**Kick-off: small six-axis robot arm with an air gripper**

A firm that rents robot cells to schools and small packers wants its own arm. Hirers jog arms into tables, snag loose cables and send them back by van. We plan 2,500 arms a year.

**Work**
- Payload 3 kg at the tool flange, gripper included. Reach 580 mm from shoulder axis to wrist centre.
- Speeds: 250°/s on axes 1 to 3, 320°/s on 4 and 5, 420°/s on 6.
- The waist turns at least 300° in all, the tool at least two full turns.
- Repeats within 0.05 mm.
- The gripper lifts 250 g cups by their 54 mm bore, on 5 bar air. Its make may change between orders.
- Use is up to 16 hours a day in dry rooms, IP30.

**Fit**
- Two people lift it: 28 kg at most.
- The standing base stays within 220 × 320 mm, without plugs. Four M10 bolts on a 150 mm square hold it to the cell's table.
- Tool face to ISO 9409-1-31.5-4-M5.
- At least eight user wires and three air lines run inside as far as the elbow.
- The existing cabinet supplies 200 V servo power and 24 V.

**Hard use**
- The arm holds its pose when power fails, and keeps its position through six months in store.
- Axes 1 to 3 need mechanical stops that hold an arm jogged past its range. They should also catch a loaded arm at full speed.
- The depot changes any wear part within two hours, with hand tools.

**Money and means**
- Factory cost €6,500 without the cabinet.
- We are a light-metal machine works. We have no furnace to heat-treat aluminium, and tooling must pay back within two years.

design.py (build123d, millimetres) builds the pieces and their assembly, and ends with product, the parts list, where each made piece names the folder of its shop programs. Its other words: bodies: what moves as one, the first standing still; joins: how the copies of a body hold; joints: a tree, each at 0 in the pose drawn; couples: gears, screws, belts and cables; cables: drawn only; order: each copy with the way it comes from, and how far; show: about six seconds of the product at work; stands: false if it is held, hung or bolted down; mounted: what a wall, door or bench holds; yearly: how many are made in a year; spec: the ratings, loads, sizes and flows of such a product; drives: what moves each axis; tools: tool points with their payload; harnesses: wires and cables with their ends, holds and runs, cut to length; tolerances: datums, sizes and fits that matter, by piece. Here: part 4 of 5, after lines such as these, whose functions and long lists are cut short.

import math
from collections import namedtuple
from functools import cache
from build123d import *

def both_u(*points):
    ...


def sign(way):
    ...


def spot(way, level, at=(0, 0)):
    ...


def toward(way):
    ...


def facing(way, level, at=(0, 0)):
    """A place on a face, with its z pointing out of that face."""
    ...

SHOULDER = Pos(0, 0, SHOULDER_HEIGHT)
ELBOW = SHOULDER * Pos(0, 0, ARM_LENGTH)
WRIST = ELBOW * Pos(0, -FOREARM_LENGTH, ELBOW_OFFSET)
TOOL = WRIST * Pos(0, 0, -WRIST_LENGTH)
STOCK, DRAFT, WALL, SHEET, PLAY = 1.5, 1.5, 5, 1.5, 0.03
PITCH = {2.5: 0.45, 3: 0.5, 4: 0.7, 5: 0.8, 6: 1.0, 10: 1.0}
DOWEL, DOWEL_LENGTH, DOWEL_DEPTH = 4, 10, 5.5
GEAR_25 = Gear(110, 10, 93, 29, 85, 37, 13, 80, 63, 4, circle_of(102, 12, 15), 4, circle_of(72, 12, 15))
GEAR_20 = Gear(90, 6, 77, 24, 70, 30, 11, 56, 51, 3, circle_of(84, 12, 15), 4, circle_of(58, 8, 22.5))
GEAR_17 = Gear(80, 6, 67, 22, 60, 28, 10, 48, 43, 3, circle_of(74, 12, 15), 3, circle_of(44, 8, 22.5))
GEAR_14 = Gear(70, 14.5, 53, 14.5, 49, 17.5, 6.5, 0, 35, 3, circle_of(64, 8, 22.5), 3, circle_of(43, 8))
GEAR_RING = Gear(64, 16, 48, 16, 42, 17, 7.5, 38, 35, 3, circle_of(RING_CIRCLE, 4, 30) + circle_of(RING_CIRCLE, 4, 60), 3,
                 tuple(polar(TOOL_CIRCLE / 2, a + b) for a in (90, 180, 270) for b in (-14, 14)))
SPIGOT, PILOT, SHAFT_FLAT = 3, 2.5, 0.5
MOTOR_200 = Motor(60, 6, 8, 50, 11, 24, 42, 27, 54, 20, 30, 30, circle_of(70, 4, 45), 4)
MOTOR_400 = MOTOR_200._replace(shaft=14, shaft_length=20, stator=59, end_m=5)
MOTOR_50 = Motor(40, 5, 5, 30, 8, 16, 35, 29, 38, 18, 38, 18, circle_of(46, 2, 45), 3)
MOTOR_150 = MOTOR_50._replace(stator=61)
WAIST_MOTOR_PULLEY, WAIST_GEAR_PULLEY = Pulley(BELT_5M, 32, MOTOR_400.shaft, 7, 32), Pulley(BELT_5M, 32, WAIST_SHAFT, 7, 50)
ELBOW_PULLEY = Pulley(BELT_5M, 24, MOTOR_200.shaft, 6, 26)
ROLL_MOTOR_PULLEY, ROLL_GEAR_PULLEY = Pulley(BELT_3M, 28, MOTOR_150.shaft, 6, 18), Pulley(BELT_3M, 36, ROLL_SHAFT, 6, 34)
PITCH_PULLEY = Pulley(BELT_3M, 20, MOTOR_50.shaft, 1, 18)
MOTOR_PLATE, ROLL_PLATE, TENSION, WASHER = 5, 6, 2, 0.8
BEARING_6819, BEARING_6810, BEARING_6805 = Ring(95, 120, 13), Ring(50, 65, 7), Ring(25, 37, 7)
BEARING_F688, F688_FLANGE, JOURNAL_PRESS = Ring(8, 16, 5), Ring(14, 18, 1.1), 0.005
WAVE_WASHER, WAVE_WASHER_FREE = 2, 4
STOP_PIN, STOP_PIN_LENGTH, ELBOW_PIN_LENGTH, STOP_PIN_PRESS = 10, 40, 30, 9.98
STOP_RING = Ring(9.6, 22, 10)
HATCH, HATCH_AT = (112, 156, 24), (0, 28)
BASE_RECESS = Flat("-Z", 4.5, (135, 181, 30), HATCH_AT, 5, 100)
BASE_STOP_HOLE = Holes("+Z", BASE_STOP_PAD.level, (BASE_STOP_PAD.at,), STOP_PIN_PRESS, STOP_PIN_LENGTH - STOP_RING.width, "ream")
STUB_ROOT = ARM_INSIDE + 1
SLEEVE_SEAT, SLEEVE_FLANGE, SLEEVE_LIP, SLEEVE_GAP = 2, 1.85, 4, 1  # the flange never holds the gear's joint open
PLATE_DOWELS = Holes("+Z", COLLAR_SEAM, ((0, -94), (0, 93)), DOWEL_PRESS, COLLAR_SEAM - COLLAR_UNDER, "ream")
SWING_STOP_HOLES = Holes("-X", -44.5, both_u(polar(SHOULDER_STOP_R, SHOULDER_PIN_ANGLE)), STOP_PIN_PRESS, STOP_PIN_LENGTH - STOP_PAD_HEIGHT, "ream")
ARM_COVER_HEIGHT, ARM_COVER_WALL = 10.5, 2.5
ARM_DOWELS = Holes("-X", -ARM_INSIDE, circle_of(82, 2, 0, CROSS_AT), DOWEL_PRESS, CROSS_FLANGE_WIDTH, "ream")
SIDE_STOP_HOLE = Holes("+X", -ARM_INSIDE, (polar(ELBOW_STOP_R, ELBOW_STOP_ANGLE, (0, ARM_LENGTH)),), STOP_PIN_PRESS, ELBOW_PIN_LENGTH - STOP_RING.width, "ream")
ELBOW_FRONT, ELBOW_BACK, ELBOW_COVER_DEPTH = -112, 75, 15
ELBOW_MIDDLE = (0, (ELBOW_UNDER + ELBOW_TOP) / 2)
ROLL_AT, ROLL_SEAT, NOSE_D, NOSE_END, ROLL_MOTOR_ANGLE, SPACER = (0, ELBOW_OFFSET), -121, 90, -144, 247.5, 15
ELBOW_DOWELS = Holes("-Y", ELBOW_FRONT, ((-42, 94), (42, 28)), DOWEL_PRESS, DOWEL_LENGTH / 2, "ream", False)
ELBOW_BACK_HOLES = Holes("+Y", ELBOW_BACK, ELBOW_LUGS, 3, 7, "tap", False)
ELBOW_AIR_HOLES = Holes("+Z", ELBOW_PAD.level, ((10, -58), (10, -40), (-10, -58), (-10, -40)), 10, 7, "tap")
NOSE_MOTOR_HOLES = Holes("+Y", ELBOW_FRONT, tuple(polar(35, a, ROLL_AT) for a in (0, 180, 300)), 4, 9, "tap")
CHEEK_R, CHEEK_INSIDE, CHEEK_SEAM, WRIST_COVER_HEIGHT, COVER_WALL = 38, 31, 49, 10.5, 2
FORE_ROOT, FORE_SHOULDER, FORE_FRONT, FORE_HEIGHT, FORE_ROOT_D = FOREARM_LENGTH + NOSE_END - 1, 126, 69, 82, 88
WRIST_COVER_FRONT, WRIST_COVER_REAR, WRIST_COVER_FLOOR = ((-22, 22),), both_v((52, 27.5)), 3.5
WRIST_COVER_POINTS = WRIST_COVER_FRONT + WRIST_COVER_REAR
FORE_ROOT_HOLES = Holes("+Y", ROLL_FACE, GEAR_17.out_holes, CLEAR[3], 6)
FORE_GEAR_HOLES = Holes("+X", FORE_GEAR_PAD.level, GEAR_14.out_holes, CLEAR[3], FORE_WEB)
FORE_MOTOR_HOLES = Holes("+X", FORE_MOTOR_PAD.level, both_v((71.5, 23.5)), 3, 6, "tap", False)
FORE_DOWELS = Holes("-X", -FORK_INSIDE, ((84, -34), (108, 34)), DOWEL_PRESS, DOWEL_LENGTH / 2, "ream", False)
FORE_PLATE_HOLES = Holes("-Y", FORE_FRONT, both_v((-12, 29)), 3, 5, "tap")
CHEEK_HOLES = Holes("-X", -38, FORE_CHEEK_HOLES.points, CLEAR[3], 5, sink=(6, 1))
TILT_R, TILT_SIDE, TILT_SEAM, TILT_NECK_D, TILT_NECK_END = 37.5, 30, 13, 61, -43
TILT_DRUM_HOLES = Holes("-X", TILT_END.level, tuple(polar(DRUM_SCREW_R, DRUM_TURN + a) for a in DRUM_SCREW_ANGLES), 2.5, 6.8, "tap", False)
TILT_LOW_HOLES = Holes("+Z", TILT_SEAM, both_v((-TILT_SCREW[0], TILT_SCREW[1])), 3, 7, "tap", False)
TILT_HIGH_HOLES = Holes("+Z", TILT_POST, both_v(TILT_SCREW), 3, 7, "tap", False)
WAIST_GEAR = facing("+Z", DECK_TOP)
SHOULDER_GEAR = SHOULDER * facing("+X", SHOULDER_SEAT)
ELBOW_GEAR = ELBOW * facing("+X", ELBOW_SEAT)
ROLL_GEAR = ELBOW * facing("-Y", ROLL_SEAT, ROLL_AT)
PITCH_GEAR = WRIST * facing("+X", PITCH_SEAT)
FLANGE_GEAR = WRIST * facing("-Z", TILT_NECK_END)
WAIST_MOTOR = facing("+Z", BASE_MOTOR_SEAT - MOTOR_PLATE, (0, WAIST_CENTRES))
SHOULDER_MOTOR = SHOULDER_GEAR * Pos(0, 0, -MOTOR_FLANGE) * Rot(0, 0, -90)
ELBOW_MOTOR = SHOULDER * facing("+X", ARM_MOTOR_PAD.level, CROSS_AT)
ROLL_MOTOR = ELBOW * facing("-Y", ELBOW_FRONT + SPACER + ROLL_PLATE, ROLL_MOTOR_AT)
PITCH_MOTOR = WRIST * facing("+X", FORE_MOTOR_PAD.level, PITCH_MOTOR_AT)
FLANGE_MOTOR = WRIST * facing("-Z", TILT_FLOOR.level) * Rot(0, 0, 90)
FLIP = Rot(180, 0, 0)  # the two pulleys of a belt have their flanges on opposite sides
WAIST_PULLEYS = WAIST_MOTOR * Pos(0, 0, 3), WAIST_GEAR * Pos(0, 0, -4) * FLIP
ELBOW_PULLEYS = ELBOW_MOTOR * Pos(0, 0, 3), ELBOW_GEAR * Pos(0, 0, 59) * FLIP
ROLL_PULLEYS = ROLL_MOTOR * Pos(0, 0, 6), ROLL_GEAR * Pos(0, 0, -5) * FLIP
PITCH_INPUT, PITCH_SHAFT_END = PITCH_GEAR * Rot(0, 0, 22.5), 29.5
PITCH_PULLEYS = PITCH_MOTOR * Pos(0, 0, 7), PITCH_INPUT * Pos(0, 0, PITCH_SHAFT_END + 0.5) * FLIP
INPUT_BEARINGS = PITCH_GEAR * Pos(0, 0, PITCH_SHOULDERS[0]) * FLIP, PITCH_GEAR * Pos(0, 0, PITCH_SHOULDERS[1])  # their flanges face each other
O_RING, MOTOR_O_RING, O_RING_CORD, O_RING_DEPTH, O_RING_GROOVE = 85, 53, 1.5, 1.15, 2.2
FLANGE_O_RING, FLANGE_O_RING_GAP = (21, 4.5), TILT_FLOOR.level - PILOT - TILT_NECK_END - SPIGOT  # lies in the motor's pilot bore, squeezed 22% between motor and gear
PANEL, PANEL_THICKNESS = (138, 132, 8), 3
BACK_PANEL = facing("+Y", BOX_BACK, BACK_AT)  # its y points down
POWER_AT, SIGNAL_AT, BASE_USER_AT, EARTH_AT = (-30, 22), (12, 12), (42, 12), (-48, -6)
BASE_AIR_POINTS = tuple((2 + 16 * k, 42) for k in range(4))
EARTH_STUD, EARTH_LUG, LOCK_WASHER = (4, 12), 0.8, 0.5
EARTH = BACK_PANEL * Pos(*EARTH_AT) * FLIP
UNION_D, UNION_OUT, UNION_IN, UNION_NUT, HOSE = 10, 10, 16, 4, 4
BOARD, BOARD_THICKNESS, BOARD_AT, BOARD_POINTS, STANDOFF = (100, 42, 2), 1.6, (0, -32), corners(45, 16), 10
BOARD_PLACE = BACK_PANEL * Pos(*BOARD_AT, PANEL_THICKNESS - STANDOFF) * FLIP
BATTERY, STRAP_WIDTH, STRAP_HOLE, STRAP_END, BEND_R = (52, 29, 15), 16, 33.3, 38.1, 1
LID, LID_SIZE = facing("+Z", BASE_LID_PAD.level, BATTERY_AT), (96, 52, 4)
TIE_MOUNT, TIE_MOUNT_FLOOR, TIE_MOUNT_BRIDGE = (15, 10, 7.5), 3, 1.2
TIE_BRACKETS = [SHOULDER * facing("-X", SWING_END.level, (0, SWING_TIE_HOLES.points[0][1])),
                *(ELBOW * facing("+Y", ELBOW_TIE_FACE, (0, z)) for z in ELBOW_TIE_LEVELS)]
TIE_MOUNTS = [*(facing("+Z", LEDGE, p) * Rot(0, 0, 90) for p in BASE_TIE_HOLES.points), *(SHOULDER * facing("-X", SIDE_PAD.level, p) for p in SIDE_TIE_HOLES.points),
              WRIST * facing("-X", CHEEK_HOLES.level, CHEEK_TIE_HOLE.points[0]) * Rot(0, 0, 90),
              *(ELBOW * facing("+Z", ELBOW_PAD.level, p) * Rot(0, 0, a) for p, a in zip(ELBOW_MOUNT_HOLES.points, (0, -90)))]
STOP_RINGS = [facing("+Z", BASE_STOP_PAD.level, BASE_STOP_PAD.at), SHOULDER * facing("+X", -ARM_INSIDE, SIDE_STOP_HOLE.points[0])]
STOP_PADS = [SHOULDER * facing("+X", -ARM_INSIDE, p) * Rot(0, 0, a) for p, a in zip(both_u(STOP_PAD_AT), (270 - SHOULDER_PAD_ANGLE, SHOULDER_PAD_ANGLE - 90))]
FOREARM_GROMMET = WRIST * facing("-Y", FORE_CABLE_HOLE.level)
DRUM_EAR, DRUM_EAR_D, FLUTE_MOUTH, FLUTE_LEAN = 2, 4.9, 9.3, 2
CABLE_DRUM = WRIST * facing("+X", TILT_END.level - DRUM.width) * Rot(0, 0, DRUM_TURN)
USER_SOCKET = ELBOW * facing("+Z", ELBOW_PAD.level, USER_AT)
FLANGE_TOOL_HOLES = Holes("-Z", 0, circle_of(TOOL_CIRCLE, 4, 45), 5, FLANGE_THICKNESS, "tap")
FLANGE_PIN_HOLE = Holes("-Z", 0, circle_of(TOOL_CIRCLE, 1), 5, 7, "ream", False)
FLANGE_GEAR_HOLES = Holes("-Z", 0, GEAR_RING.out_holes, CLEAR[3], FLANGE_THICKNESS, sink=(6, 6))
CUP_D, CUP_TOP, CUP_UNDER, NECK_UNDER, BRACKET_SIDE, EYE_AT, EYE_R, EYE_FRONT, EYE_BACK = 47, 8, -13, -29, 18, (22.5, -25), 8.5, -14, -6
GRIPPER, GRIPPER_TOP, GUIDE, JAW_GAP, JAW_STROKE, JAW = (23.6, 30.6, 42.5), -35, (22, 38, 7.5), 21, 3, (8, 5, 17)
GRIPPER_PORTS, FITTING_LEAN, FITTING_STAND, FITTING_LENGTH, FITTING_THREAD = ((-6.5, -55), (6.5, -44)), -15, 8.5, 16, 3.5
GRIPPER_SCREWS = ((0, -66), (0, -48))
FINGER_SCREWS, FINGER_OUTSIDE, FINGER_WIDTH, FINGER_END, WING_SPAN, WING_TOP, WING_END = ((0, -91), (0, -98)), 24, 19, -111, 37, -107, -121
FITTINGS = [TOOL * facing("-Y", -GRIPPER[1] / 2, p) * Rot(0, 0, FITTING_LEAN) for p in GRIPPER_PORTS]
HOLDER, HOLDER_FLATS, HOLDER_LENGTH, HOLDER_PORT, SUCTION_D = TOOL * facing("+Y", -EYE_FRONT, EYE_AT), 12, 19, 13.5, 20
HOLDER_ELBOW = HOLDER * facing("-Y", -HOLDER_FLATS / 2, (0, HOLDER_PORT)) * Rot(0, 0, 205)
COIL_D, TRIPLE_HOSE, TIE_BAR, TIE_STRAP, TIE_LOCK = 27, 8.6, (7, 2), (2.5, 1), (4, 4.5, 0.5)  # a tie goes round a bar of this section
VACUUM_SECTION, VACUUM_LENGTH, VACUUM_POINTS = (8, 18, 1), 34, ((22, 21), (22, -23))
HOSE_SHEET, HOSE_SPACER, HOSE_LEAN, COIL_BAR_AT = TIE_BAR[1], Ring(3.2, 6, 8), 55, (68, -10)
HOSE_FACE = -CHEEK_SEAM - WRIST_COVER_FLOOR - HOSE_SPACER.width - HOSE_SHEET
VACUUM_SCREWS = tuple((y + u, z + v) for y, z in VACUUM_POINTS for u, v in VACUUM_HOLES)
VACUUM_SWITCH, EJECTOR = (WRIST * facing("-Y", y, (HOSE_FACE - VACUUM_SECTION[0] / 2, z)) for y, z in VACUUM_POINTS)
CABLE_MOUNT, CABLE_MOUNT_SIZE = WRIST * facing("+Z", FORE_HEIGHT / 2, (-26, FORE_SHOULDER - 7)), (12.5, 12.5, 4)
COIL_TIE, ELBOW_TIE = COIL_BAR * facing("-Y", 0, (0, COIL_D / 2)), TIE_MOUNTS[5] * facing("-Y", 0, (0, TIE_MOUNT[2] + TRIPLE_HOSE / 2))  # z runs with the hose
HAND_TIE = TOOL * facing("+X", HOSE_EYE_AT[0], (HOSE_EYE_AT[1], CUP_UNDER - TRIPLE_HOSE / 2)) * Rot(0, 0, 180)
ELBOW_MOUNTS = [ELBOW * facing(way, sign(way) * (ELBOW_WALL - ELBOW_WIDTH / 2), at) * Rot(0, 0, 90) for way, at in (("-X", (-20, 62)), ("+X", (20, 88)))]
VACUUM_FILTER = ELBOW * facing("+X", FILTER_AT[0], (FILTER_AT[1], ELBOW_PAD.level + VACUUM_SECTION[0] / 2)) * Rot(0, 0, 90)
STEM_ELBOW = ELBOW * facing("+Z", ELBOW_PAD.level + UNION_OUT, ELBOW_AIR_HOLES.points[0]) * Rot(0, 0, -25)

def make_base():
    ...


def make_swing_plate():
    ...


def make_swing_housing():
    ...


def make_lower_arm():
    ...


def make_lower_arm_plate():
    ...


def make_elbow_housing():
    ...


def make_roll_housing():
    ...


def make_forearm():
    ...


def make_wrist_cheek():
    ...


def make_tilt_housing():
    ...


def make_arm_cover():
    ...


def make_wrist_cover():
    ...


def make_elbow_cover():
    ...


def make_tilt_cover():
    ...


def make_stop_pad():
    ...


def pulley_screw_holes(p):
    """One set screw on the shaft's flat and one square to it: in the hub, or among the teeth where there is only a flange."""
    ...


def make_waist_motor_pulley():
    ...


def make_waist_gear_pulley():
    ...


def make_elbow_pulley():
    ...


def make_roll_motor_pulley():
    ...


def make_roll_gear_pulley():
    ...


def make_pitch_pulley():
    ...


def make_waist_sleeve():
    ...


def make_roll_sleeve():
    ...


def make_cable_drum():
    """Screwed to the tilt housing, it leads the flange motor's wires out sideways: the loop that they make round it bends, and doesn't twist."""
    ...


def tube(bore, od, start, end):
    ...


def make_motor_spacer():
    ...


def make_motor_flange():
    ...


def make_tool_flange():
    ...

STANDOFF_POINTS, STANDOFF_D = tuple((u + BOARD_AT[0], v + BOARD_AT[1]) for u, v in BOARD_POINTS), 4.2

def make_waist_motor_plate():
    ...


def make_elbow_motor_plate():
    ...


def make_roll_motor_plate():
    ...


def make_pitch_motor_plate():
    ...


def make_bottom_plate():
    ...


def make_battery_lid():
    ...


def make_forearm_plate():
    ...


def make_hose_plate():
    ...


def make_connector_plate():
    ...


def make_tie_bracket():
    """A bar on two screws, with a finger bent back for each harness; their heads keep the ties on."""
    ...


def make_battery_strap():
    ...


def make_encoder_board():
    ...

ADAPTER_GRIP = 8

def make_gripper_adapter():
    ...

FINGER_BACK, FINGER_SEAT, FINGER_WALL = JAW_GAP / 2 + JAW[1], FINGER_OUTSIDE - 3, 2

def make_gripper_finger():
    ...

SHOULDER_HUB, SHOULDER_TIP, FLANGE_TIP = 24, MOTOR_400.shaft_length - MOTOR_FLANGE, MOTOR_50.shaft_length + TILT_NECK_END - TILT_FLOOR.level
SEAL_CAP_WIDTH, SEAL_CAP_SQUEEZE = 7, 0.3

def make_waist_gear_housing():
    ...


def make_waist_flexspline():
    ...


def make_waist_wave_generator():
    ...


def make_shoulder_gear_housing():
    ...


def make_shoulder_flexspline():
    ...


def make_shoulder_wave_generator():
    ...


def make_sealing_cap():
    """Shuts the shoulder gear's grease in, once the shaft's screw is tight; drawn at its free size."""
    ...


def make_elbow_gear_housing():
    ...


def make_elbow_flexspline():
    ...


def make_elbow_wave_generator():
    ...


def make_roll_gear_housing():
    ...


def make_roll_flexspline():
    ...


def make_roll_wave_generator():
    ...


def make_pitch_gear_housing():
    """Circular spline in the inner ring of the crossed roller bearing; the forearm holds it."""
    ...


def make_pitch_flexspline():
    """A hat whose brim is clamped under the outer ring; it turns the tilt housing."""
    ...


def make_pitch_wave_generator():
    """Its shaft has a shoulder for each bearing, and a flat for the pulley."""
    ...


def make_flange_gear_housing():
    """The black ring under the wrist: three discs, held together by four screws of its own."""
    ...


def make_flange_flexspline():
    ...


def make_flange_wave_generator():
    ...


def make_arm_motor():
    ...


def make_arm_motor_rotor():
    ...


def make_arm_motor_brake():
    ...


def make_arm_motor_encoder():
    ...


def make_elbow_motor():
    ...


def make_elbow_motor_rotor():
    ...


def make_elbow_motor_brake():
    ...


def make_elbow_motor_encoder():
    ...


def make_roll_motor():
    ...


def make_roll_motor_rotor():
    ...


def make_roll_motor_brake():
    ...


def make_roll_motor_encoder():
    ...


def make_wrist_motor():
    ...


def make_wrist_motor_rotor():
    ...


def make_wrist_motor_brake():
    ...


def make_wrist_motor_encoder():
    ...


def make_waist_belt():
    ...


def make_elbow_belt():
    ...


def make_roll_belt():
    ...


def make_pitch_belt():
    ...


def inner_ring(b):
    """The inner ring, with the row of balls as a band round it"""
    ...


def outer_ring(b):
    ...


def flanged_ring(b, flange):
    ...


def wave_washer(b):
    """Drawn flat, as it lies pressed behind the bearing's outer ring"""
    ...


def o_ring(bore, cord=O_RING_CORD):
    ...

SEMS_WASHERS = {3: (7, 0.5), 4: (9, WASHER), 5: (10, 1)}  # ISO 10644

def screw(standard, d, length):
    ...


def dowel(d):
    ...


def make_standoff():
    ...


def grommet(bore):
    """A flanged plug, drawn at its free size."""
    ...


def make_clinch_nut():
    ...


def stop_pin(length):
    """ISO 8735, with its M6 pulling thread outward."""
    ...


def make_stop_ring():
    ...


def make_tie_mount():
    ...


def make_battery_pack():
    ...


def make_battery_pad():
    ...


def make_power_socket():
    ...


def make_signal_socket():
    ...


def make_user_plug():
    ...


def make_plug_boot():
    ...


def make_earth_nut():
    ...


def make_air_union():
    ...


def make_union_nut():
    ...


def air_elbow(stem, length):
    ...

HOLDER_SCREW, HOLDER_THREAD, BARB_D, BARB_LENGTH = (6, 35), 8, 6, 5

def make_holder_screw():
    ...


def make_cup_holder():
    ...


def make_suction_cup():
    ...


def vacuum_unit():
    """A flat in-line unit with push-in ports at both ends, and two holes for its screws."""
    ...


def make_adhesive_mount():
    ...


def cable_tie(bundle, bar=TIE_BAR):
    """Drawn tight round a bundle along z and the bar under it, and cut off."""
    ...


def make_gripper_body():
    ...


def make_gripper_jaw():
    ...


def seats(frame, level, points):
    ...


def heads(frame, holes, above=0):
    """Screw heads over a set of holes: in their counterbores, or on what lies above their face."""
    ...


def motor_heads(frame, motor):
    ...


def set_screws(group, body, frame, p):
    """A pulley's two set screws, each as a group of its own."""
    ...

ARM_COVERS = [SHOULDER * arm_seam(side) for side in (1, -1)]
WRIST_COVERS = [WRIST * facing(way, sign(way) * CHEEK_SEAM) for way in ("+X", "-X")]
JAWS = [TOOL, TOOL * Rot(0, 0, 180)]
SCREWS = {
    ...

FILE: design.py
    "elbow cover": ("Screw M3x8", "upper arm", heads(ELBOW, ELBOW_BACK_HOLES, ARM_COVER_WALL)),
    "forearm": ("Sems screw M3x12", "forearm", seats(ROLL_GEAR, GEAR_17.length + FORE_ROOT_HOLES.depth, GEAR_17.out_holes)),
    "forearm plate": ("Button screw M3x6", "forearm", heads(WRIST, FORE_PLATE_HOLES, SHEET)),
    "pitch output": ("Sems screw M3x10", "forearm", heads(WRIST, FORE_GEAR_HOLES)),
    "pitch motor": ("Screw M4x10", "forearm", motor_heads(PITCH_MOTOR, MOTOR_50)),
    "pitch motor plate": ("Sems screw M3x10", "forearm", heads(WRIST, FORE_MOTOR_HOLES, MOTOR_PLATE)),
    **set_screws("pitch motor pulley", "pitch rotor", PITCH_PULLEYS[0], PITCH_PULLEY),
    **set_screws("pitch gear pulley", "pitch input", PITCH_PULLEYS[1], PITCH_PULLEY),
    "wrist cheek": ("Screw M3x10", "forearm", heads(WRIST, CHEEK_HOLES)),
    "wrist tie": ("Button screw M4x8", "forearm", [TIE_MOUNTS[4] * Pos(0, 0, TIE_MOUNT_FLOOR)]),
    "right wrist cover": ("Screw M3x8", "forearm", seats(WRIST_COVERS[0], WRIST_COVER_FLOOR, WRIST_COVER_POINTS)),
    "left wrist cover": ("Screw M3x8", "forearm", seats(WRIST_COVERS[1], WRIST_COVER_FLOOR, WRIST_COVER_FRONT)),
    "hose plate": ("Screw M3x20", "forearm", [WRIST * facing("-X", HOSE_FACE, p) for p in WRIST_COVER_REAR]),
    "vacuum units": ("Button screw M3x10", "forearm", [WRIST * facing("-X", HOSE_FACE - VACUUM_SECTION[0], p) for p in VACUUM_SCREWS]),
    "pitch gear": ("Screw M3x20", "wrist", seats(PITCH_GEAR, GEAR_14.flange, GEAR_14.holes)),
    "flange motor": ("Screw M4x12", "wrist", motor_heads(FLANGE_MOTOR, MOTOR_50)),
    "flange gear": ("Screw M3x22", "wrist", seats(FLANGE_GEAR, GEAR_RING.flange, GEAR_RING.holes)),
    "flange shaft": ("Screw M3x8", "flange rotor", [FLANGE_GEAR * Pos(0, 0, FLANGE_TIP + 2)]),
    "cable drum": ("Screw M2.5x8", "wrist", heads(WRIST, TILT_DRUM_HOLES, DRUM_EAR)),
    "tilt cover": ("Screw M3x8", "wrist", heads(WRIST, TILT_LOW_HOLES, COVER_WALL) + heads(WRIST, TILT_HIGH_HOLES, COVER_WALL)),
    "tool flange": ("Screw M3x12", "hand", heads(TOOL, FLANGE_GEAR_HOLES)),
    "adapter": ("Screw M5x16", "hand", heads(TOOL, FLANGE_TOOL_HOLES, ADAPTER_GRIP)),
    "gripper": ("Screw M4x12", "hand", [TOOL * facing("+X", BRACKET_SIDE, p) for p in GRIPPER_SCREWS]),
    "front finger": ("Screw M3x10", "front jaw", [JAWS[0] * facing("-Y", -FINGER_SEAT, p) for p in FINGER_SCREWS]),
    "rear finger": ("Screw M3x10", "rear jaw", [JAWS[1] * facing("-Y", -FINGER_SEAT, p) for p in FINGER_SCREWS]),
}
DOWELS = [place for frame, holes in ((SHOULDER, PLATE_DOWELS), (SHOULDER, ARM_DOWELS), (ELBOW, ELBOW_DOWELS), (WRIST, FORE_DOWELS)) for place in heads(frame, holes, -DOWEL_LENGTH / 2)]
STOP_PINS = [place for frame, holes in ((Pos(), BASE_STOP_HOLE), (SHOULDER, SWING_STOP_HOLES)) for place in heads(frame, holes, -holes.depth)]
ARM_MOTORS, WRIST_MOTORS = [WAIST_MOTOR, SHOULDER_MOTOR], [PITCH_MOTOR, FLANGE_MOTOR]
SHOULDER_BEARING, ELBOW_BEARING, PITCH_BEARING = SHOULDER * facing("-X", -STUB_ROOT), ELBOW * facing("-X", -STUB_ROOT), WRIST * facing("-X", -CHEEK_INSIDE)
BASE_UNIONS, ELBOW_UNIONS = seats(BACK_PANEL, PANEL_THICKNESS, BASE_AIR_POINTS), heads(ELBOW, ELBOW_AIR_HOLES)
POWER_SOCKET, SIGNAL_SOCKET, BASE_USER_SOCKET = seats(BACK_PANEL, PANEL_THICKNESS, (POWER_AT, SIGNAL_AT, BASE_USER_AT))


def screw_size(piece):
    kind, size = piece.rsplit(" M", 1)
    return {"Screw": "ISO4762", "Sems screw": "SEMS", "Button screw": "ISO7380", "Set screw": "ISO4026"}[kind], *(float(v) if "." in v else int(v) for v in size.split("x"))


def screws(piece):
    return [place * screw(*screw_size(piece)) for name, _, places in SCREWS.values() if name == piece for place in places]


def at_each(places, shape):
    return [place * shape for place in places]


if __name__ == "__main__":
    assembly = Compound(children=[
        make_base(),  # Base-1
        SHOULDER * make_swing_plate(),  # Swing plate-1
        SHOULDER * make_swing_housing(),  # Swing housing-1
        SHOULDER * make_lower_arm(),  # Lower arm-1
        SHOULDER * make_lower_arm_plate(),  # Lower arm plate-1
        ELBOW * make_elbow_housing(),  # Elbow housing-1
        ELBOW * make_roll_housing(),  # Roll housing-1
        WRIST * make_forearm(),  # Forearm-1
        WRIST * make_wrist_cheek(),  # Wrist cheek-1
        WRIST * make_tilt_housing(),  # Tilt housing-1
        TOOL * make_tool_flange(),  # Tool flange-1
        *at_each(ARM_COVERS, make_arm_cover()),  # Arm cover
        *at_each(WRIST_COVERS, make_wrist_cover()),  # Wrist cover
        ELBOW * facing("+Y", ELBOW_BACK, ELBOW_MIDDLE) * make_elbow_cover(),  # Elbow cover-1
        WRIST * Pos(0, 0, TILT_SEAM) * make_tilt_cover(),  # Tilt cover-1
        Pos(*HATCH_AT, BASE_RECESS.level - SHEET) * make_bottom_plate(),  # Bottom plate-1
        BACK_PANEL * make_connector_plate(),  # Connector plate-1
        LID * make_battery_lid(),  # Battery lid-1
        LID * make_battery_strap(),  # Battery strap-1
        LID * make_battery_pack(),  # Backup battery-1
        LID * make_battery_pad(),  # Battery pad-1
        *at_each([seat * FLIP for seat in seats(LID, -SHEET, both_u((STRAP_HOLE, 0)))], make_clinch_nut()),  # Clinch nut
        BOARD_PLACE * make_encoder_board(),  # Encoder board-1
        *at_each([seat * FLIP for seat in seats(BACK_PANEL, PANEL_THICKNESS, STANDOFF_POINTS)], make_standoff()),  # Standoff
        WRIST * facing("-Y", FORE_FRONT) * make_forearm_plate(),  # Forearm plate-1
        *at_each(ARM_MOTORS, make_arm_motor()),  # Arm motor
        *at_each(ARM_MOTORS, make_arm_motor_rotor()),  # Arm motor rotor
        *at_each(ARM_MOTORS, make_arm_motor_brake()),  # Arm motor brake
        *at_each(ARM_MOTORS, make_arm_motor_encoder()),  # Arm motor encoder
        ELBOW_MOTOR * make_elbow_motor(),  # Elbow motor-1
        ELBOW_MOTOR * make_elbow_motor_rotor(),  # Elbow motor rotor-1
        ELBOW_MOTOR * make_elbow_motor_brake(),  # Elbow motor brake-1
        ELBOW_MOTOR * make_elbow_motor_encoder(),  # Elbow motor encoder-1
        ROLL_MOTOR * make_roll_motor(),  # Roll motor-1
        ROLL_MOTOR * make_roll_motor_rotor(),  # Roll motor rotor-1
        ROLL_MOTOR * make_roll_motor_brake(),  # Roll motor brake-1
        ROLL_MOTOR * make_roll_motor_encoder(),  # Roll motor encoder-1
        *at_each(WRIST_MOTORS, make_wrist_motor()),  # Wrist motor
        *at_each(WRIST_MOTORS, make_wrist_motor_rotor()),  # Wrist motor rotor
        *at_each(WRIST_MOTORS, make_wrist_motor_brake()),  # Wrist motor brake
        *at_each(WRIST_MOTORS, make_wrist_motor_encoder()),  # Wrist motor encoder
        WAIST_GEAR * make_waist_gear_housing(),  # Waist gear housing-1
        WAIST_GEAR * make_waist_flexspline(),  # Waist flexspline-1
        WAIST_GEAR * make_waist_wave_generator(),  # Waist wave generator-1
        WAIST_GEAR * Pos(0, 0, GEAR_25.length + SLEEVE_FLANGE) * FLIP * make_waist_sleeve(),  # Waist sleeve-1
        WAIST_MOTOR * make_waist_motor_plate(),  # Waist motor plate-1
        WAIST_PULLEYS[0] * make_waist_motor_pulley(),  # Waist motor pulley-1
        WAIST_PULLEYS[1] * make_waist_gear_pulley(),  # Waist gear pulley-1
        WAIST_PULLEYS[0] * Rot(0, 0, 180) * make_waist_belt(),  # Waist belt-1
        SHOULDER_GEAR * make_shoulder_gear_housing(),  # Shoulder gear housing-1
        SHOULDER_GEAR * make_shoulder_flexspline(),  # Shoulder flexspline-1
        SHOULDER_GEAR * Rot(0, 0, -90) * make_shoulder_wave_generator(),  # Shoulder wave generator-1
        SHOULDER_GEAR * Pos(0, 0, GEAR_25.length - 1) * make_sealing_cap(),  # Sealing cap-1
        SHOULDER_MOTOR * make_motor_flange(),  # Motor flange-1
        SHOULDER_GEAR * Pos(0, 0, -O_RING_DEPTH / 2) * o_ring(O_RING),  # O-ring-1
        SHOULDER_MOTOR * Pos(0, 0, O_RING_DEPTH / 2) * o_ring(MOTOR_O_RING),  # Motor O-ring-1
        ELBOW_GEAR * make_elbow_gear_housing(),  # Elbow gear housing-1
        ELBOW_GEAR * make_elbow_flexspline(),  # Elbow flexspline-1
        ELBOW_GEAR * make_elbow_wave_generator(),  # Elbow wave generator-1
        ELBOW_MOTOR * make_elbow_motor_plate(),  # Elbow motor plate-1
        *at_each(ELBOW_PULLEYS, make_elbow_pulley()),  # Elbow pulley
        ELBOW_PULLEYS[0] * make_elbow_belt(),  # Elbow belt-1
        ROLL_GEAR * make_roll_gear_housing(),  # Roll gear housing-1
        ROLL_GEAR * make_roll_flexspline(),  # Roll flexspline-1
        ROLL_GEAR * make_roll_wave_generator(),  # Roll wave generator-1
        ROLL_GEAR * Pos(0, 0, GEAR_17.length + SLEEVE_FLANGE) * FLIP * make_roll_sleeve(),  # Roll sleeve-1
        ROLL_MOTOR * make_roll_motor_plate(),  # Roll motor plate-1
        *at_each(heads(ELBOW, NOSE_MOTOR_HOLES), make_motor_spacer()),  # Motor spacer
        *at_each(heads(ELBOW, NOSE_MOTOR_HOLES, SPACER + ROLL_PLATE), tube(4.3, 9, 0, WASHER)),  # Washer
        ROLL_PULLEYS[0] * make_roll_motor_pulley(),  # Roll motor pulley-1
        ROLL_PULLEYS[1] * make_roll_gear_pulley(),  # Roll gear pulley-1
        ROLL_PULLEYS[0] * Rot(0, 0, ROLL_MOTOR_ANGLE + 90) * make_roll_belt(),  # Roll belt-1
        PITCH_GEAR * make_pitch_gear_housing(),  # Pitch gear housing-1
        PITCH_GEAR * make_pitch_flexspline(),  # Pitch flexspline-1
        PITCH_INPUT * make_pitch_wave_generator(),  # Pitch wave generator-1
        *at_each(INPUT_BEARINGS, inner_ring(BEARING_F688)),  # Input bearing inner ring
        *at_each(INPUT_BEARINGS, flanged_ring(BEARING_F688, F688_FLANGE)),  # Input bearing outer ring
        PITCH_MOTOR * make_pitch_motor_plate(),  # Pitch motor plate-1
        *at_each(PITCH_PULLEYS, make_pitch_pulley()),  # Pitch pulley
        PITCH_PULLEYS[0] * Rot(0, 0, 90) * make_pitch_belt(),  # Pitch belt-1
        FLANGE_GEAR * make_flange_gear_housing(),  # Flange gear housing-1
        FLANGE_GEAR * make_flange_flexspline(),  # Flange flexspline-1
        FLANGE_GEAR * Rot(0, 0, 90) * make_flange_wave_generator(),  # Flange wave generator-1
        FLANGE_MOTOR * Pos(0, 0, PILOT + FLANGE_O_RING_GAP / 2) * o_ring(*FLANGE_O_RING),  # Flange O-ring-1
        SHOULDER_BEARING * inner_ring(BEARING_6819),  # Shoulder bearing inner ring-1
        SHOULDER_BEARING * outer_ring(BEARING_6819),  # Shoulder bearing outer ring-1
        SHOULDER_BEARING * wave_washer(BEARING_6819),  # Shoulder wave washer-1
        ELBOW_BEARING * inner_ring(BEARING_6810),  # Elbow bearing inner ring-1
        ELBOW_BEARING * outer_ring(BEARING_6810),  # Elbow bearing outer ring-1
        ELBOW_BEARING * wave_washer(BEARING_6810),  # Elbow wave washer-1
        PITCH_BEARING * inner_ring(BEARING_6805),  # Pitch bearing inner ring-1
        PITCH_BEARING * outer_ring(BEARING_6805),  # Pitch bearing outer ring-1
        PITCH_BEARING * wave_washer(BEARING_6805),  # Pitch wave washer-1
        *at_each(STOP_PINS, stop_pin(STOP_PIN_LENGTH)),  # Stop pin
        STOP_RINGS[1] * Pos(0, 0, -SIDE_STOP_HOLE.depth) * stop_pin(ELBOW_PIN_LENGTH),  # Elbow stop pin-1
        *at_each(STOP_RINGS, make_stop_ring()),  # Stop ring
        *at_each(STOP_PADS, make_stop_pad()),  # Stop pad
        *at_each(TIE_BRACKETS, make_tie_bracket()),  # Tie bracket
        *at_each(TIE_MOUNTS, make_tie_mount()),  # Tie mount
        FOREARM_GROMMET * grommet(6),  # Forearm grommet-1
        CABLE_DRUM * make_cable_drum(),  # Cable drum-1
        EARTH * Pos(0, 0, -PANEL_THICKNESS) * tube(0, EARTH_STUD[0], 0, EARTH_STUD[1]),  # Earth stud-1
        EARTH * Pos(0, 0, EARTH_LUG) * tube(4.3, 9, 0, LOCK_WASHER),  # Earth lock washer-1
        EARTH * Pos(0, 0, EARTH_LUG + LOCK_WASHER) * make_earth_nut(),  # Earth nut-1
        POWER_SOCKET * make_power_socket(),  # Power socket-1
        *at_each([SIGNAL_SOCKET, BASE_USER_SOCKET, USER_SOCKET], make_signal_socket()),  # Signal socket
        USER_SOCKET * make_user_plug(),  # User plug-1
        USER_SOCKET * make_plug_boot(),  # Plug boot-1
        *at_each([*BASE_UNIONS, *ELBOW_UNIONS], make_air_union()),  # Air union
        *at_each(seats(BACK_PANEL, -UNION_NUT, BASE_AIR_POINTS), make_union_nut()),  # Union nut
        TOOL * facing("-Y", EYE_FRONT, EYE_AT) * make_holder_screw(),  # Holder screw-1
        HOLDER * make_cup_holder(),  # Cup holder-1
        HOLDER * Pos(0, 0, HOLDER_LENGTH) * make_suction_cup(),  # Suction cup-1
        WRIST * facing("+X", HOSE_FACE) * make_hose_plate(),  # Hose plate-1
        *at_each(seats(WRIST_COVERS[1], WRIST_COVER_FLOOR, WRIST_COVER_REAR), tube(HOSE_SPACER.bore, HOSE_SPACER.od, 0, HOSE_SPACER.width)),  # Hose plate spacer
        EJECTOR * vacuum_unit(),  # Vacuum ejector-1
        VACUUM_SWITCH * vacuum_unit(),  # Vacuum switch-1
        VACUUM_FILTER * vacuum_unit(),  # Vacuum filter-1
        *at_each([CABLE_MOUNT, *ELBOW_MOUNTS], make_adhesive_mount()),  # Adhesive mount
        ELBOW_TIE * cable_tie(TRIPLE_HOSE, (TIE_MOUNT[0], TIE_MOUNT_BRIDGE)),  # Elbow tie-1
        HAND_TIE * cable_tie(TRIPLE_HOSE),  # Hose tie-1
        COIL_TIE * cable_tie(COIL_D),  # Coil tie-1
        STEM_ELBOW * air_elbow(HOSE, UNION_OUT),  # Stem elbow-1
        TOOL * make_gripper_adapter(),  # Gripper adapter-1
        TOOL * make_gripper_body(),  # Gripper body-1
        *at_each(JAWS, make_gripper_jaw()),  # Gripper jaw
        *at_each([jaw * facing("-Y", -FINGER_BACK) for jaw in JAWS], make_gripper_finger()),  # Gripper finger
        *at_each([*FITTINGS, HOLDER_ELBOW], air_elbow(5, FITTING_THREAD)),  # Air elbow
        *at_each(DOWELS, dowel(DOWEL)),  # Dowel
        heads(TOOL, FLANGE_PIN_HOLE, -FLANGE_PIN_HOLE.depth)[0] * dowel(FLANGE_PIN_HOLE.d),  # Tool pin-1
        *screws("Screw M2.5x8"),  # Screw M2.5x8
        *screws("Screw M3x6"),  # Screw M3x6
        *screws("Screw M3x8"),  # Screw M3x8
        *screws("Screw M3x10"),  # Screw M3x10
        *screws("Screw M3x12"),  # Screw M3x12
        *screws("Screw M3x14"),  # Screw M3x14
        *screws("Screw M3x20"),  # Screw M3x20
        *screws("Screw M3x22"),  # Screw M3x22
        *screws("Screw M4x10"),  # Screw M4x10
        *screws("Screw M4x12"),  # Screw M4x12
        *screws("Screw M4x16"),  # Screw M4x16
        *screws("Screw M4x18"),  # Screw M4x18
        *screws("Screw M4x30"),  # Screw M4x30
        *screws("Screw M5x12"),  # Screw M5x12
        *screws("Screw M5x16"),  # Screw M5x16
        *screws("Screw M5x20"),  # Screw M5x20
        *screws("Sems screw M3x10"),  # Sems screw M3x10
        *screws("Sems screw M3x12"),  # Sems screw M3x12
        *screws("Sems screw M4x12"),  # Sems screw M4x12
        *screws("Sems screw M4x16"),  # Sems screw M4x16
        *screws("Sems screw M5x16"),  # Sems screw M5x16
        *screws("Button screw M3x6"),  # Button screw M3x6
        *screws("Button screw M3x10"),  # Button screw M3x10
        *screws("Button screw M4x8"),  # Button screw M4x8
        *screws("Set screw M3x3"),  # Set screw M3x3
        *screws("Set screw M4x5"),  # Set screw M4x5
    ])


# ---------------------------------------------------------------- the product
def names(piece, *numbers):
    return [f"{piece}-{n}" for n in numbers]


def screw_names(group):
    piece, _, places = SCREWS[group]
    before = sum(len(SCREWS[other][2]) for other in list(SCREWS)[:list(SCREWS).index(group)] if SCREWS[other][0] == piece)
    return names(piece, *range(before + 1, before + len(places) + 1))


def point(frame, x=0, y=0, z=0):
    return [round(v, 3) for v in (frame * Pos(x, y, z)).position]


def heading(frame, x=0, y=0, z=0):
    return [round(v, 5) for v in (frame * Pos(x, y, z)).position - frame.position]


def put(way, travel, *copies):
    return {"put": list(copies), "from": list(toward(way)) if isinstance(way, str) else way, "travel": travel}


def fasten(group):
    piece, _, places = SCREWS[group]
    return put(heading(places[0], z=1), screw_size(piece)[2] + 8, *screw_names(group))


def lock(pulley):
    return [fasten(pulley), fasten(f"{pulley}, second")]


def pins(n):
    return names("Dowel", 2 * n - 1, 2 * n)


def gear_unit(axis):
    return [f"{axis} {part}-1" for part in ("gear housing", "flexspline", "wave generator")]


def motor_case(kind, n):
    return [f"{kind} motor{part}-{n}" for part in ("", " brake", " encoder")]


def motor_unit(kind, n):
    return [*motor_case(kind, n), f"{kind} motor rotor-{n}"]


def bearing_unit(axis, n=1):
    return [f"{axis} bearing {ring} ring-{n}" for ring in ("inner", "outer")]


def tapped(d, way, level, depth, points, male=False):
    return [{"male": male, "d": d, "pitch": PITCH[d], "from": list(spot(way, level, p)), "to": list(spot(way, level - sign(way) * depth, p))} for p in points]


def made(material, finish, *pieces):
    return {piece: {"folder": piece.lower().replace(" ", "_"), "material": material, "finish": finish} for piece in pieces}


def bought(what, material, finish, grams, **more):
    return {"bought": what, "material": material, "finish": finish, "grams": grams, **more}


def gear_pieces(axis, g, what, grams, finish="steel", output=0.35, threaded="flexspline"):
    what = f"strain wave reducer {what}, with crossed roller output bearing and lip seal"
    pieces = {f"{axis} gear housing": bought(what, "steel", finish, (0.88 - output) * grams),
              f"{axis} flexspline": bought(what, "steel", finish, output * grams),
              f"{axis} wave generator": bought(what, "steel", "steel", 0.12 * grams)}
    pieces[f"{axis} {threaded}"]["threads"] = tapped(g.out_m, "+Z", g.length, g.hub - 0.5, g.out_holes)
    return pieces


def motor_pieces(kind, m, what, grams):
    return {f"{kind} motor": bought(what, "aluminium", "black paint", 0.5 * grams),
            f"{kind} motor rotor": bought(what, "steel", "steel", 0.18 * grams, threads=tapped(m.end_m, "+Z", m.shaft_length, 2.5 * m.end_m, [(0, 0)])),
            f"{kind} motor brake": bought(what, "steel", "zinc steel", 0.27 * grams),
            f"{kind} motor encoder": bought(what, "PBT-GF30", "dark red plastic", 0.05 * grams)}


def bearing_rings(axis, what, grams):
    return {f"{axis} bearing {ring} ring": bought(what, "bearing steel 100Cr6", "steel", share * grams) for ring, share in (("inner", 0.35), ("outer", 0.65))}


def bearing_pieces(axis, b, what, grams):
    return {**bearing_rings(axis, what, grams),
            f"{axis} wave washer": bought(f"wave washer for a {b.od} mm bearing, {WAVE_WASHER_FREE} mm high when free", "spring steel", "blackened steel", round(b.od / 25))}


def bought_pulley(p, grams):
    what = f"timing pulley HTD {p.teeth}-{p.belt.pitch}M-{p.belt.width}, hobbed and hard anodised, one flange, bore {p.bore} H7, tapped for two set screws"
    return bought(what, "aluminium", "aluminium", grams, threads=[t for f in pulley_screw_holes(p) for t in tapped(f.d, f.way, f.level, f.depth, f.points)])


def bought_screw(standard, d, length):
    if standard != "SEMS":
        return {"bought": f"{standard} M{d}x{length}", "finish": "zinc flake steel"}
    return bought(f"socket cap screw M{d}x{length}, 12.9, zinc flake, with captive hardened washer", "steel", "zinc flake steel", {3: 1.1, 4: 2.6, 5: 4}[d],
                  threads=tapped(d, "+Z", 0, length - SEMS_WASHERS[d][1], [(0, 0)], True))


PAINT, COVER, VIOLET, URETHANE = "#dcdcd8 paint", "#dcdcd8 plastic", "#4038b0 plastic", "#c8b060 plastic"
PIECES = {
    # a foundry would bring the castings to T6; the shop has no such step, so their screws are worked out for the metal as cast
    **made("aluminium A356", PAINT, "Base", "Swing plate", "Swing housing", "Lower arm", "Lower arm plate", "Elbow housing", "Roll housing", "Forearm", "Wrist cheek", "Tilt housing"),
    **made("ABS", COVER, "Arm cover", "Wrist cover", "Elbow cover", "Tilt cover"),
    **made("aluminium 6061-T6", "aluminium", "Motor flange", "Motor spacer", "Roll motor plate"),
    **made("mild steel S235", "zinc steel", "Waist motor plate", "Elbow motor plate", "Pitch motor plate", "Connector plate"),
    **made("steel DC01", "zinc steel", "Bottom plate", "Battery strap"),
    **made("structural steel S355", "black paint", "Tie bracket"),
    **made("TPU", URETHANE, "Stop pad"),
    **made("steel DC01", PAINT, "Battery lid", "Forearm plate", "Hose plate"),
    **made("acetal (POM)", "white plastic", "Waist sleeve", "Roll sleeve", "Cable drum"),
    **made("steel C45", "blackened steel", "Tool flange"),
    **made("PA12", VIOLET, "Gripper adapter"),
    **made("PA6-GF30", VIOLET, "Gripper finger"),
    **made("FR4", "green", "Encoder board"),
    **motor_pieces("Arm", MOTOR_400, "AC servo motor 400 W 200 V, 1.27 N m, 6000 rpm, with shaft seal, 24 V brake 1.3 N m and 17-bit absolute encoder", 1500),

    **motor_pieces("Elbow", MOTOR_200, "AC servo motor 200 W 200 V, 0.64 N m, 6000 rpm, with 24 V brake 1.3 N m and 17-bit absolute encoder", 1100),
    **motor_pieces("Roll", MOTOR_150, "AC servo motor 150 W 200 V, 0.48 N m, 6000 rpm, with 24 V brake 0.48 N m and 17-bit absolute encoder", 720),
    **motor_pieces("Wrist", MOTOR_50, "AC servo motor 50 W 200 V, 0.16 N m, 6000 rpm, with shaft seal, 24 V brake 0.3 N m and 17-bit absolute encoder", 510),
    **gear_pieces("Waist", GEAR_25, "size 25, 100:1, hollow shaft", 1900),
    **gear_pieces("Shoulder", GEAR_25, "size 25, 120:1", 1700),
    **gear_pieces("Elbow", GEAR_20, "size 20, 100:1, input shaft", 950),
    **gear_pieces("Roll", GEAR_17, "size 17, 50:1, hollow shaft", 680),
    **gear_pieces("Pitch", GEAR_14, "size 14, 80:1, flat hat unit 70 x 17.5, input shaft, an O-ring in each face", 350, output=0.52, threaded="gear housing"),
    **gear_pieces("Flange", GEAR_RING, "size 14, 50:1, flat", 370, "blackened steel", 0.2),
    **bearing_pieces("Shoulder", BEARING_6819, "ball bearing 6819-2RS C3, 95 x 120 x 13", 300),
    **bearing_pieces("Elbow", BEARING_6810, "ball bearing 6810-2RS C3, 50 x 65 x 7", 52),
    **bearing_pieces("Pitch", BEARING_6805, "ball bearing 6805-2RS C3, 25 x 37 x 7", 22),
    **bearing_rings("Input", "flanged ball bearing F688-2RS, 8 x 16 x 5", 4.5),
    "Waist motor pulley": bought_pulley(WAIST_MOTOR_PULLEY, 58), "Waist gear pulley": bought_pulley(WAIST_GEAR_PULLEY, 33), "Elbow pulley": bought_pulley(ELBOW_PULLEY, 31),
    "Roll motor pulley": bought_pulley(ROLL_MOTOR_PULLEY, 12), "Roll gear pulley": bought_pulley(ROLL_GEAR_PULLEY, 13), "Pitch pulley": bought_pulley(PITCH_PULLEY, 4),
    "Waist belt": bought("toothed belt HTD 300-5M-9", "rubber CR", "black rubber", 11),
    "Elbow belt": bought("toothed belt HTD 425-5M-9", "rubber CR", "black rubber", 16),
    "Roll belt": bought("toothed belt HTD 174-3M-6", "rubber CR", "black rubber", 3),
    "Pitch belt": bought("toothed belt HTD 252-3M-6", "rubber CR", "black rubber", 4),
    "O-ring": {"bought": f"ORING {O_RING}x{O_RING_CORD}", "material": "rubber NBR"},
    "Motor O-ring": {"bought": f"ORING {MOTOR_O_RING}x{O_RING_CORD}", "material": "rubber NBR"},
    "Flange O-ring": {"bought": "ORING {}x{}".format(*FLANGE_O_RING), "material": "rubber NBR"},
    "Sealing cap": bought(f"rubber-cased sealing cap {SHOULDER_HUB} x {SEAL_CAP_WIDTH}", "rubber NBR", "black rubber", 4),  # a steel cup in a rubber skin, with the press allowance of DIN 3760
    "Stop pin": bought(f"hardened dowel pin with pulling thread, ISO 8735 {STOP_PIN} x {STOP_PIN_LENGTH}", "bearing steel 100Cr6", "steel", 23),
    "Elbow stop pin": bought(f"hardened dowel pin with pulling thread, ISO 8735 {STOP_PIN} x {ELBOW_PIN_LENGTH}", "bearing steel 100Cr6", "steel", 17),
    "Stop ring": bought(f"urethane spring bush {STOP_RING.od} x {STOP_RING.width}, 95 Shore A, for a {STOP_PIN} mm pin", "TPU", URETHANE, 4),
    "Tie mount": bought("screw-down cable tie mount, M4", "PA6", "white plastic", 1),
    "Forearm grommet": bought("split cable grommet 15 x 6", "rubber NBR", "black rubber", 1),
    "Backup battery": bought("primary lithium encoder backup pack 3.6 V 5.2 Ah, fused, with lead", "PVC", "blue plastic", 38),
    "Battery pad": bought("self-adhesive EPDM foam pad 40 x 15 x 3", "foam", "black rubber", 0.3),
    "Power socket": bought("circular flange socket, clip-in insert with 25 crimp pins, 600 V 7 A", "zinc", "nickel", 70),
    "Signal socket": bought("circular flange socket, clip-in insert with 17 crimp pins, 60 V 3 A", "zinc", "nickel", 20),
    "User plug": bought("circular bayonet plug, 17 pins, with boot", "zinc", "nickel", 25),
    "Plug boot": bought("circular bayonet plug, 17 pins, with boot", "PVC", "black plastic", 12),
    "Air union": bought("push-in bulkhead union for 4 mm hose, M10x1", "brass", "nickel", 11, threads=tapped(UNION_D, "+Z", 0, UNION_IN, [(0, 0)], True)),
    "Union nut": bought("bulkhead lock nut M10x1", "brass", "nickel", 1.5, threads=tapped(UNION_D, "+Z", UNION_NUT, UNION_NUT, [(0, 0)])),
    "Suction cup": bought(f"flat suction cup {SUCTION_D} mm, 19 N at -0.6 bar", "rubber NBR", "black rubber", 1),
    "Cup holder": bought("suction cup holder, M6 at its back, M5 side port", "brass", "nickel", 17,
                         threads=tapped(HOLDER_SCREW[0], "-Z", 0, HOLDER_THREAD, [(0, 0)]) + tapped(5, "-Y", -HOLDER_FLATS / 2, 4.5, [(0, HOLDER_PORT)])),
    "Holder screw": bought("slotted pan head screw, ISO 1580 M{}x{}".format(*HOLDER_SCREW), "steel", "chrome", 9, threads=tapped(HOLDER_SCREW[0], "+Z", 0, HOLDER_SCREW[1], [(0, 0)], True)),
    "Vacuum ejector": bought("in-line vacuum ejector, nozzle 0.5, for 4 mm hose", "PBT-GF30", "white plastic", 8),
    "Vacuum switch": bought("in-line vacuum sensor 24 V, PNP output, with lead, for 4 mm hose", "PBT-GF30", "white plastic", 8),
    "Adhesive mount": bought("self-adhesive cable tie mount 12.5 x 12.5", "ABS", "white plastic", 0.4),
    "Hose tie": bought("cable tie 100 x 2.5", "PA6", "white plastic", 0.2, flexible=True),
    "Elbow tie": bought("cable tie 100 x 2.5", "PA6", "white plastic", 0.2, flexible=True),
    "Hose plate spacer": bought("plain spacer sleeve {} x {} x {}".format(*HOSE_SPACER), "brass", "nickel", 1.4),
    "Coil tie": bought("cable tie 140 x 2.5", "PA6", "white plastic", 0.4, flexible=True),
    "Vacuum filter": bought("in-line vacuum filter for 4 mm hose", "PBT-GF30", "white plastic", 6),
    "Stem elbow": bought("plug-in elbow fitting for 4 mm hose", "PBT-GF30", "#e4e0dc plastic", 2),
    "Air elbow": bought("push-in elbow fitting for 4 mm hose, M5", "PBT-GF30", "#e4e0dc plastic", 3, threads=tapped(5, "+Z", 0, FITTING_THREAD, [(0, 0)], True)),
    "Gripper body": bought("pneumatic parallel gripper, double-acting cylinder of 16 mm bore, 6 mm stroke, 5 bar", "aluminium", "aluminium", 99,
                           threads=tapped(4, "+X", GRIPPER[0] / 2, 7, GRIPPER_SCREWS) + tapped(5, "-Y", -GRIPPER[1] / 2, 5, GRIPPER_PORTS)),
    "Gripper jaw": bought("pneumatic parallel gripper, double-acting cylinder of 16 mm bore, 6 mm stroke, 5 bar", "steel", "steel", 8,
                          threads=tapped(3, "-Y", -JAW_GAP / 2 - JAW[1], JAW[1], FINGER_SCREWS)),
    "Earth stud": {"bought": "STUD M{}x{}".format(*EARTH_STUD)},
    "Earth lock washer": {"bought": "DIN137 M4"},
    "Earth nut": {"bought": "ISO4032 M4"},
    "Washer": {"bought": "ISO7089 M4"},
    "Clinch nut": {"bought": "CLINCH M3"},
    "Standoff": {"bought": f"STANDOFF M3x{STANDOFF}"},
    "Dowel": {"bought": f"ISO2338 {DOWEL}x{DOWEL_LENGTH}"},
    "Tool pin": {"bought": f"ISO2338 {FLANGE_PIN_HOLE.d}x{DOWEL_LENGTH}"},
    **{piece: bought_screw(*screw_size(piece)) for piece, _, _ in SCREWS.values()},
}

BODIES = {
    "base": ["Base-1"],
    "swing": ["Swing plate-1", "Swing housing-1", "Waist flexspline-1", "Waist sleeve-1", "Shoulder gear housing-1", "Motor flange-1", "O-ring-1", "Motor O-ring-1",
              *motor_case("Arm", 2), "Shoulder bearing inner ring-1", "Tie bracket-1", *names("Stop pin", 2, 3), *pins(1)],
    "lower arm": ["Lower arm-1", "Lower arm plate-1", *names("Arm cover", 1, 2), "Shoulder flexspline-1", "Elbow flexspline-1", *motor_case("Elbow", 1),
                  "Elbow motor plate-1", "Elbow belt-1", "Shoulder bearing outer ring-1", "Shoulder wave washer-1", "Elbow bearing outer ring-1", "Elbow wave washer-1",
                  "Sealing cap-1", *names("Stop pad", 1, 2), "Elbow stop pin-1", "Stop ring-2", *names("Tie mount", 3, 4), *pins(2)],
    "upper arm": ["Elbow housing-1", "Roll housing-1", "Elbow cover-1", "Elbow gear housing-1", "Elbow bearing inner ring-1", "Roll gear housing-1", *motor_case("Roll", 1),
                  "Roll motor plate-1", *names("Motor spacer", 1, 2, 3), *names("Washer", 1, 2, 3), "Roll belt-1", *names("Tie bracket", 2, 3), "Signal socket-3", "User plug-1", "Plug boot-1",
                  *names("Air union", 5, 6, 7, 8), "Stem elbow-1", "Vacuum filter-1", *names("Adhesive mount", 2, 3), *names("Tie mount", 6, 7), "Elbow tie-1", *pins(3)],
    "forearm": ["Forearm-1", "Wrist cheek-1", "Forearm plate-1", *names("Wrist cover", 1, 2), "Roll flexspline-1", "Roll sleeve-1", "Pitch gear housing-1", *motor_case("Wrist", 1),
                "Pitch motor plate-1", "Pitch belt-1", "Input bearing outer ring-2", "Pitch bearing outer ring-1", "Pitch wave washer-1", "Tie mount-5", "Forearm grommet-1", *pins(4),
                "Hose plate-1", *names("Hose plate spacer", 1, 2), "Vacuum ejector-1", "Vacuum switch-1", "Adhesive mount-1", "Coil tie-1"],
    "wrist": ["Tilt housing-1", "Tilt cover-1", "Pitch flexspline-1", "Input bearing outer ring-1", "Flange gear housing-1", "Flange O-ring-1", *motor_case("Wrist", 2),
              "Pitch bearing inner ring-1", "Cable drum-1"],
    "hand": ["Tool flange-1", "Flange flexspline-1", "Tool pin-1", "Gripper adapter-1", "Gripper body-1", *names("Air elbow", 1, 2, 3), "Holder screw-1", "Cup holder-1", "Suction cup-1", "Hose tie-1"],
    "front jaw": ["Gripper jaw-1", "Gripper finger-1"],
    "rear jaw": ["Gripper jaw-2", "Gripper finger-2"],
    "waist rotor": ["Arm motor rotor-1", "Waist motor pulley-1"],
    "waist input": ["Waist wave generator-1", "Waist gear pulley-1"],
    "shoulder rotor": ["Arm motor rotor-2", "Shoulder wave generator-1"],
    "elbow rotor": ["Elbow motor rotor-1", "Elbow pulley-1"],
    "elbow input": ["Elbow wave generator-1", "Elbow pulley-2"],
    "roll rotor": ["Roll motor rotor-1", "Roll motor pulley-1"],
    "roll input": ["Roll wave generator-1", "Roll gear pulley-1"],
    "pitch rotor": ["Wrist motor rotor-1", "Pitch pulley-1"],
    "pitch input": ["Pitch wave generator-1", "Pitch pulley-2", *names("Input bearing inner ring", 1, 2)],
    "flange rotor": ["Wrist motor rotor-2", "Flange wave generator-1"],
}
for group, (_, body, _) in SCREWS.items():
    BODIES[body] += screw_names(group)


def hinge(name, on, moves, frame, *limits):
    return {"name": name, "type": "hinge", "on": on, "moves": moves, "at": point(frame), "axis": heading(frame, z=1), **({"range": list(limits)} if limits else {})}


def reduction(axis, follows, ratio, output="flexspline"):
    return {"follows": f"{axis.lower()} {follows}", "drive": axis.lower(), "ratio": ratio, "between": [f"{axis} wave generator-1", f"{axis} {output}-1"], "unit": True}


def belt_stage(axis, motor_pulley, gear_pulley):
    return {"follows": f"{axis.lower()} rotor", "drive": f"{axis.lower()} input", "between": [motor_pulley, gear_pulley], "belt": f"{axis} belt-1"}


def servo(joint, kind, n, rated, peak, speed):
    return {"joint": joint, "by": [f"{kind} motor-{n}", f"{kind} motor rotor-{n}"], "rated": rated, "peak": peak, "speed": speed, "brake": True}


ORDER = [
    {"put": ["Base-1"]},
    put("+Z", 150, *names("Tie mount", 1, 2)), fasten("base ties"), put("+Z", 40, "Stop pin-1"), put("+Z", 20, "Stop ring-1"),
    {"group": "waist gear", "steps": [{"put": gear_unit("Waist")}, put("-Z", 30, "Waist gear pulley-1"), *lock("waist gear pulley")]},
    put("+Z", 60, "@waist gear"), fasten("waist gear"),
    {"group": "waist motor", "steps": [{"put": motor_unit("Arm", 1)}, put("+Z", 30, "Waist motor plate-1"), fasten("waist motor"),
                                       put("+Z", 30, "Waist motor pulley-1"), *lock("waist motor pulley")]},
    put("-Z", 150, "Waist belt-1"), put("-Z", 150, "@waist motor"), fasten("waist motor plate"),
    put("+Z", 90, "Waist sleeve-1"), put("+Z", 40, "Swing plate-1"), fasten("swing plate"), put("+Z", 20, *pins(1)),
    {"group": "swing housing", "steps": [{"put": ["Swing housing-1"]}, put("-X", 40, *names("Stop pin", 2, 3))]},
    put("+Z", 40, "@swing housing"), fasten("swing front"), fasten("swing rear"),
    {"group": "shoulder drive", "steps": [{"put": ["Motor flange-1"]}, put("-X", 20, "Motor O-ring-1"), put("-X", 40, *motor_unit("Arm", 2)), fasten("shoulder motor"),
                                          put("+X", 20, "O-ring-1"), put("+X", 30, *gear_unit("Shoulder")), fasten("shoulder shaft")]},
    put("+X", 140, "@shoulder drive"), fasten("shoulder gear"), put("+X", 20, "Sealing cap-1"),
    put("-X", 20, *bearing_unit("Shoulder")), put("-X", 30, "Tie bracket-1"), fasten("shoulder tie"),
    put("+X", 130, "Lower arm-1"), fasten("arm root"),
    {"group": "elbow", "steps": [{"put": ["Elbow housing-1"]}, put("+X", 40, *gear_unit("Elbow")), fasten("elbow gear"), put("-X", 20, *bearing_unit("Elbow")),
                                 put("+Z", 30, "Signal socket-3"), fasten("user socket"), put("+Z", 30, *names("Air union", 5, 6, 7, 8)),
                                 put("+Y", 110, "Adhesive mount-2"), {"put": ["Adhesive mount-3"], "path": [[30, 0, 0], [0, 70, 0]]},
                                 put("+Y", 40, *names("Tie bracket", 2, 3)), fasten("elbow ties")]},
    put("-X", 60, "@elbow"), fasten("arm tip"),
    {"group": "elbow motor", "steps": [{"put": motor_unit("Elbow", 1)}, put("+X", 30, "Elbow pulley-1"), *lock("elbow motor pulley"),
                                       put("+X", 30, "Elbow motor plate-1"), fasten("elbow motor")]},
    put("+X", 140, "@elbow motor"), put("+X", 30, "Elbow belt-1"), put("+X", 30, "Elbow pulley-2"),
    *lock("elbow gear pulley"), fasten("elbow motor plate"),
    {"group": "arm plate", "steps": [{"put": ["Lower arm plate-1"]}, put("+X", 30, "Elbow stop pin-1"), put("+X", 20, "Stop ring-2", *names("Stop pad", 1, 2)), fasten("stop pads"),
                                     put("-X", 40, *names("Tie mount", 3, 4)), fasten("arm ties"), put("+X", 30, "Shoulder wave washer-1", "Elbow wave washer-1")]},
    put("-X", 60, "@arm plate"), fasten("arm plate"), put("-X", 50, *pins(2)),  # the plate finds its place on the two bearings, and is then dowelled
    {"group": "roll gear", "steps": [{"put": gear_unit("Roll")}, put("+Y", 30, "Roll gear pulley-1"), *lock("roll gear pulley")]},
    {"group": "roll motor", "steps": [{"put": motor_unit("Roll", 1)}, put("-Y", 30, "Roll motor plate-1"), fasten("roll motor"),
                                      put("-Y", 30, "Roll motor pulley-1"), *lock("roll motor pulley")]},
    {"group": "roll drive", "steps": [{"put": ["Roll housing-1"]}, put("-Y", 50, "@roll gear"), fasten("roll gear"), put("+Y", 20, *names("Motor spacer", 1, 2, 3)),
                                      put("+Y", 20, "Roll belt-1"), put("+Y", 40, "@roll motor"), put("+Y", 20, *names("Washer", 1, 2, 3)), fasten("roll motor plate")]},
    put("-Y", 20, *pins(3)), put("-Y", 135, "@roll drive"), fasten("roll housing"), put("-Y", 70, "Roll sleeve-1"),
    put("-Y", 30, "Forearm-1"), fasten("forearm"), put("-Y", 110, "Forearm plate-1"), fasten("forearm plate"),
    {"group": "pitch gear", "steps": [{"put": gear_unit("Pitch")}, put("-X", 15, *bearing_unit("Input", 1)), put("+X", 25, *bearing_unit("Input", 2))]},
    {"group": "tool flange", "steps": [{"put": ["Tool flange-1"]}, put("-Z", 20, "Tool pin-1")]},
    {"group": "wrist", "steps": [{"put": ["Tilt housing-1"]}, put("+X", 20, "@pitch gear"), fasten("pitch gear"), put("+Z", 100, *motor_unit("Wrist", 2)), fasten("flange motor"),
                                 put("-Z", 25, "Flange O-ring-1"), put("-Z", 30, *gear_unit("Flange")), fasten("flange gear"), fasten("flange shaft"),
                                 put("-Z", 20, "@tool flange"), fasten("tool flange"), put("-X", 20, *bearing_unit("Pitch"))]},
    put("-X", 60, "@wrist"), fasten("pitch output"),
    {"group": "wrist cheek", "steps": [{"put": ["Wrist cheek-1"]}, put("-X", 20, "Tie mount-5"), fasten("wrist tie"), put("+X", 20, "Pitch wave washer-1")]},
    put("-X", 30, *pins(4)), put("-X", 40, "@wrist cheek"), fasten("wrist cheek"),
    put("-X", 30, "Cable drum-1"), fasten("cable drum"), {"put": ["Forearm grommet-1"], "path": [[0, -50, 0], [70, 0, 0]]},
    {"group": "pitch motor", "steps": [{"put": motor_unit("Wrist", 1)}, put("+X", 30, "Pitch motor plate-1"), fasten("pitch motor"),
                                       put("+X", 20, "Pitch pulley-1"), *lock("pitch motor pulley")]},
    # The gear's pulley is locked while it stands free. The loose belt is hooked under its flange, and the motor, slid back in its slots, then tensions it.
    put("+X", 20, "Pitch pulley-2"), *lock("pitch gear pulley"), put("+X", 110, "@pitch motor"), put("+X", 20, "Pitch belt-1"), fasten("pitch motor plate"),
    {"group": "connector plate", "steps": [{"put": ["Connector plate-1"]}, put("+Y", 20, *names("Standoff", 1, 2, 3, 4), "Earth stud-1"),
                                           put("+Y", 30, "Power socket-1", *names("Signal socket", 1, 2)), fasten("sockets"), put("+Y", 30, *names("Air union", 1, 2, 3, 4)),
                                           put("-Y", 20, *names("Union nut", 1, 2, 3, 4)), put("-Y", 15, "Earth lock washer-1"), put("-Y", 15, "Earth nut-1"),
                                           put("-Y", 20, "Encoder board-1"), fasten("board")]},
    put("+Y", 40, "@connector plate"), fasten("connector plate"),
    {"group": "strap", "steps": [{"put": ["Battery strap-1"]}, put("-Z", 25, *names("Clinch nut", 1, 2))]},
    {"group": "battery", "steps": [{"put": ["Battery lid-1"]}, put("-Z", 20, "Battery pad-1"), put("-Z", 20, "Backup battery-1"), put("-Z", 30, "@strap"), fasten("battery strap")]},
    put("+Z", 40, "@battery"), fasten("battery lid"), put("-Z", 20, "Bottom plate-1"), fasten("bottom plate"),
    put("+X", 30, "Arm cover-1"), fasten("right arm cover"), put("-X", 30, "Arm cover-2"), fasten("left arm cover"),
    put("+Y", 40, "Elbow cover-1"), fasten("elbow cover"), put("+Z", 50, "Tilt cover-1"), fasten("tilt cover"),
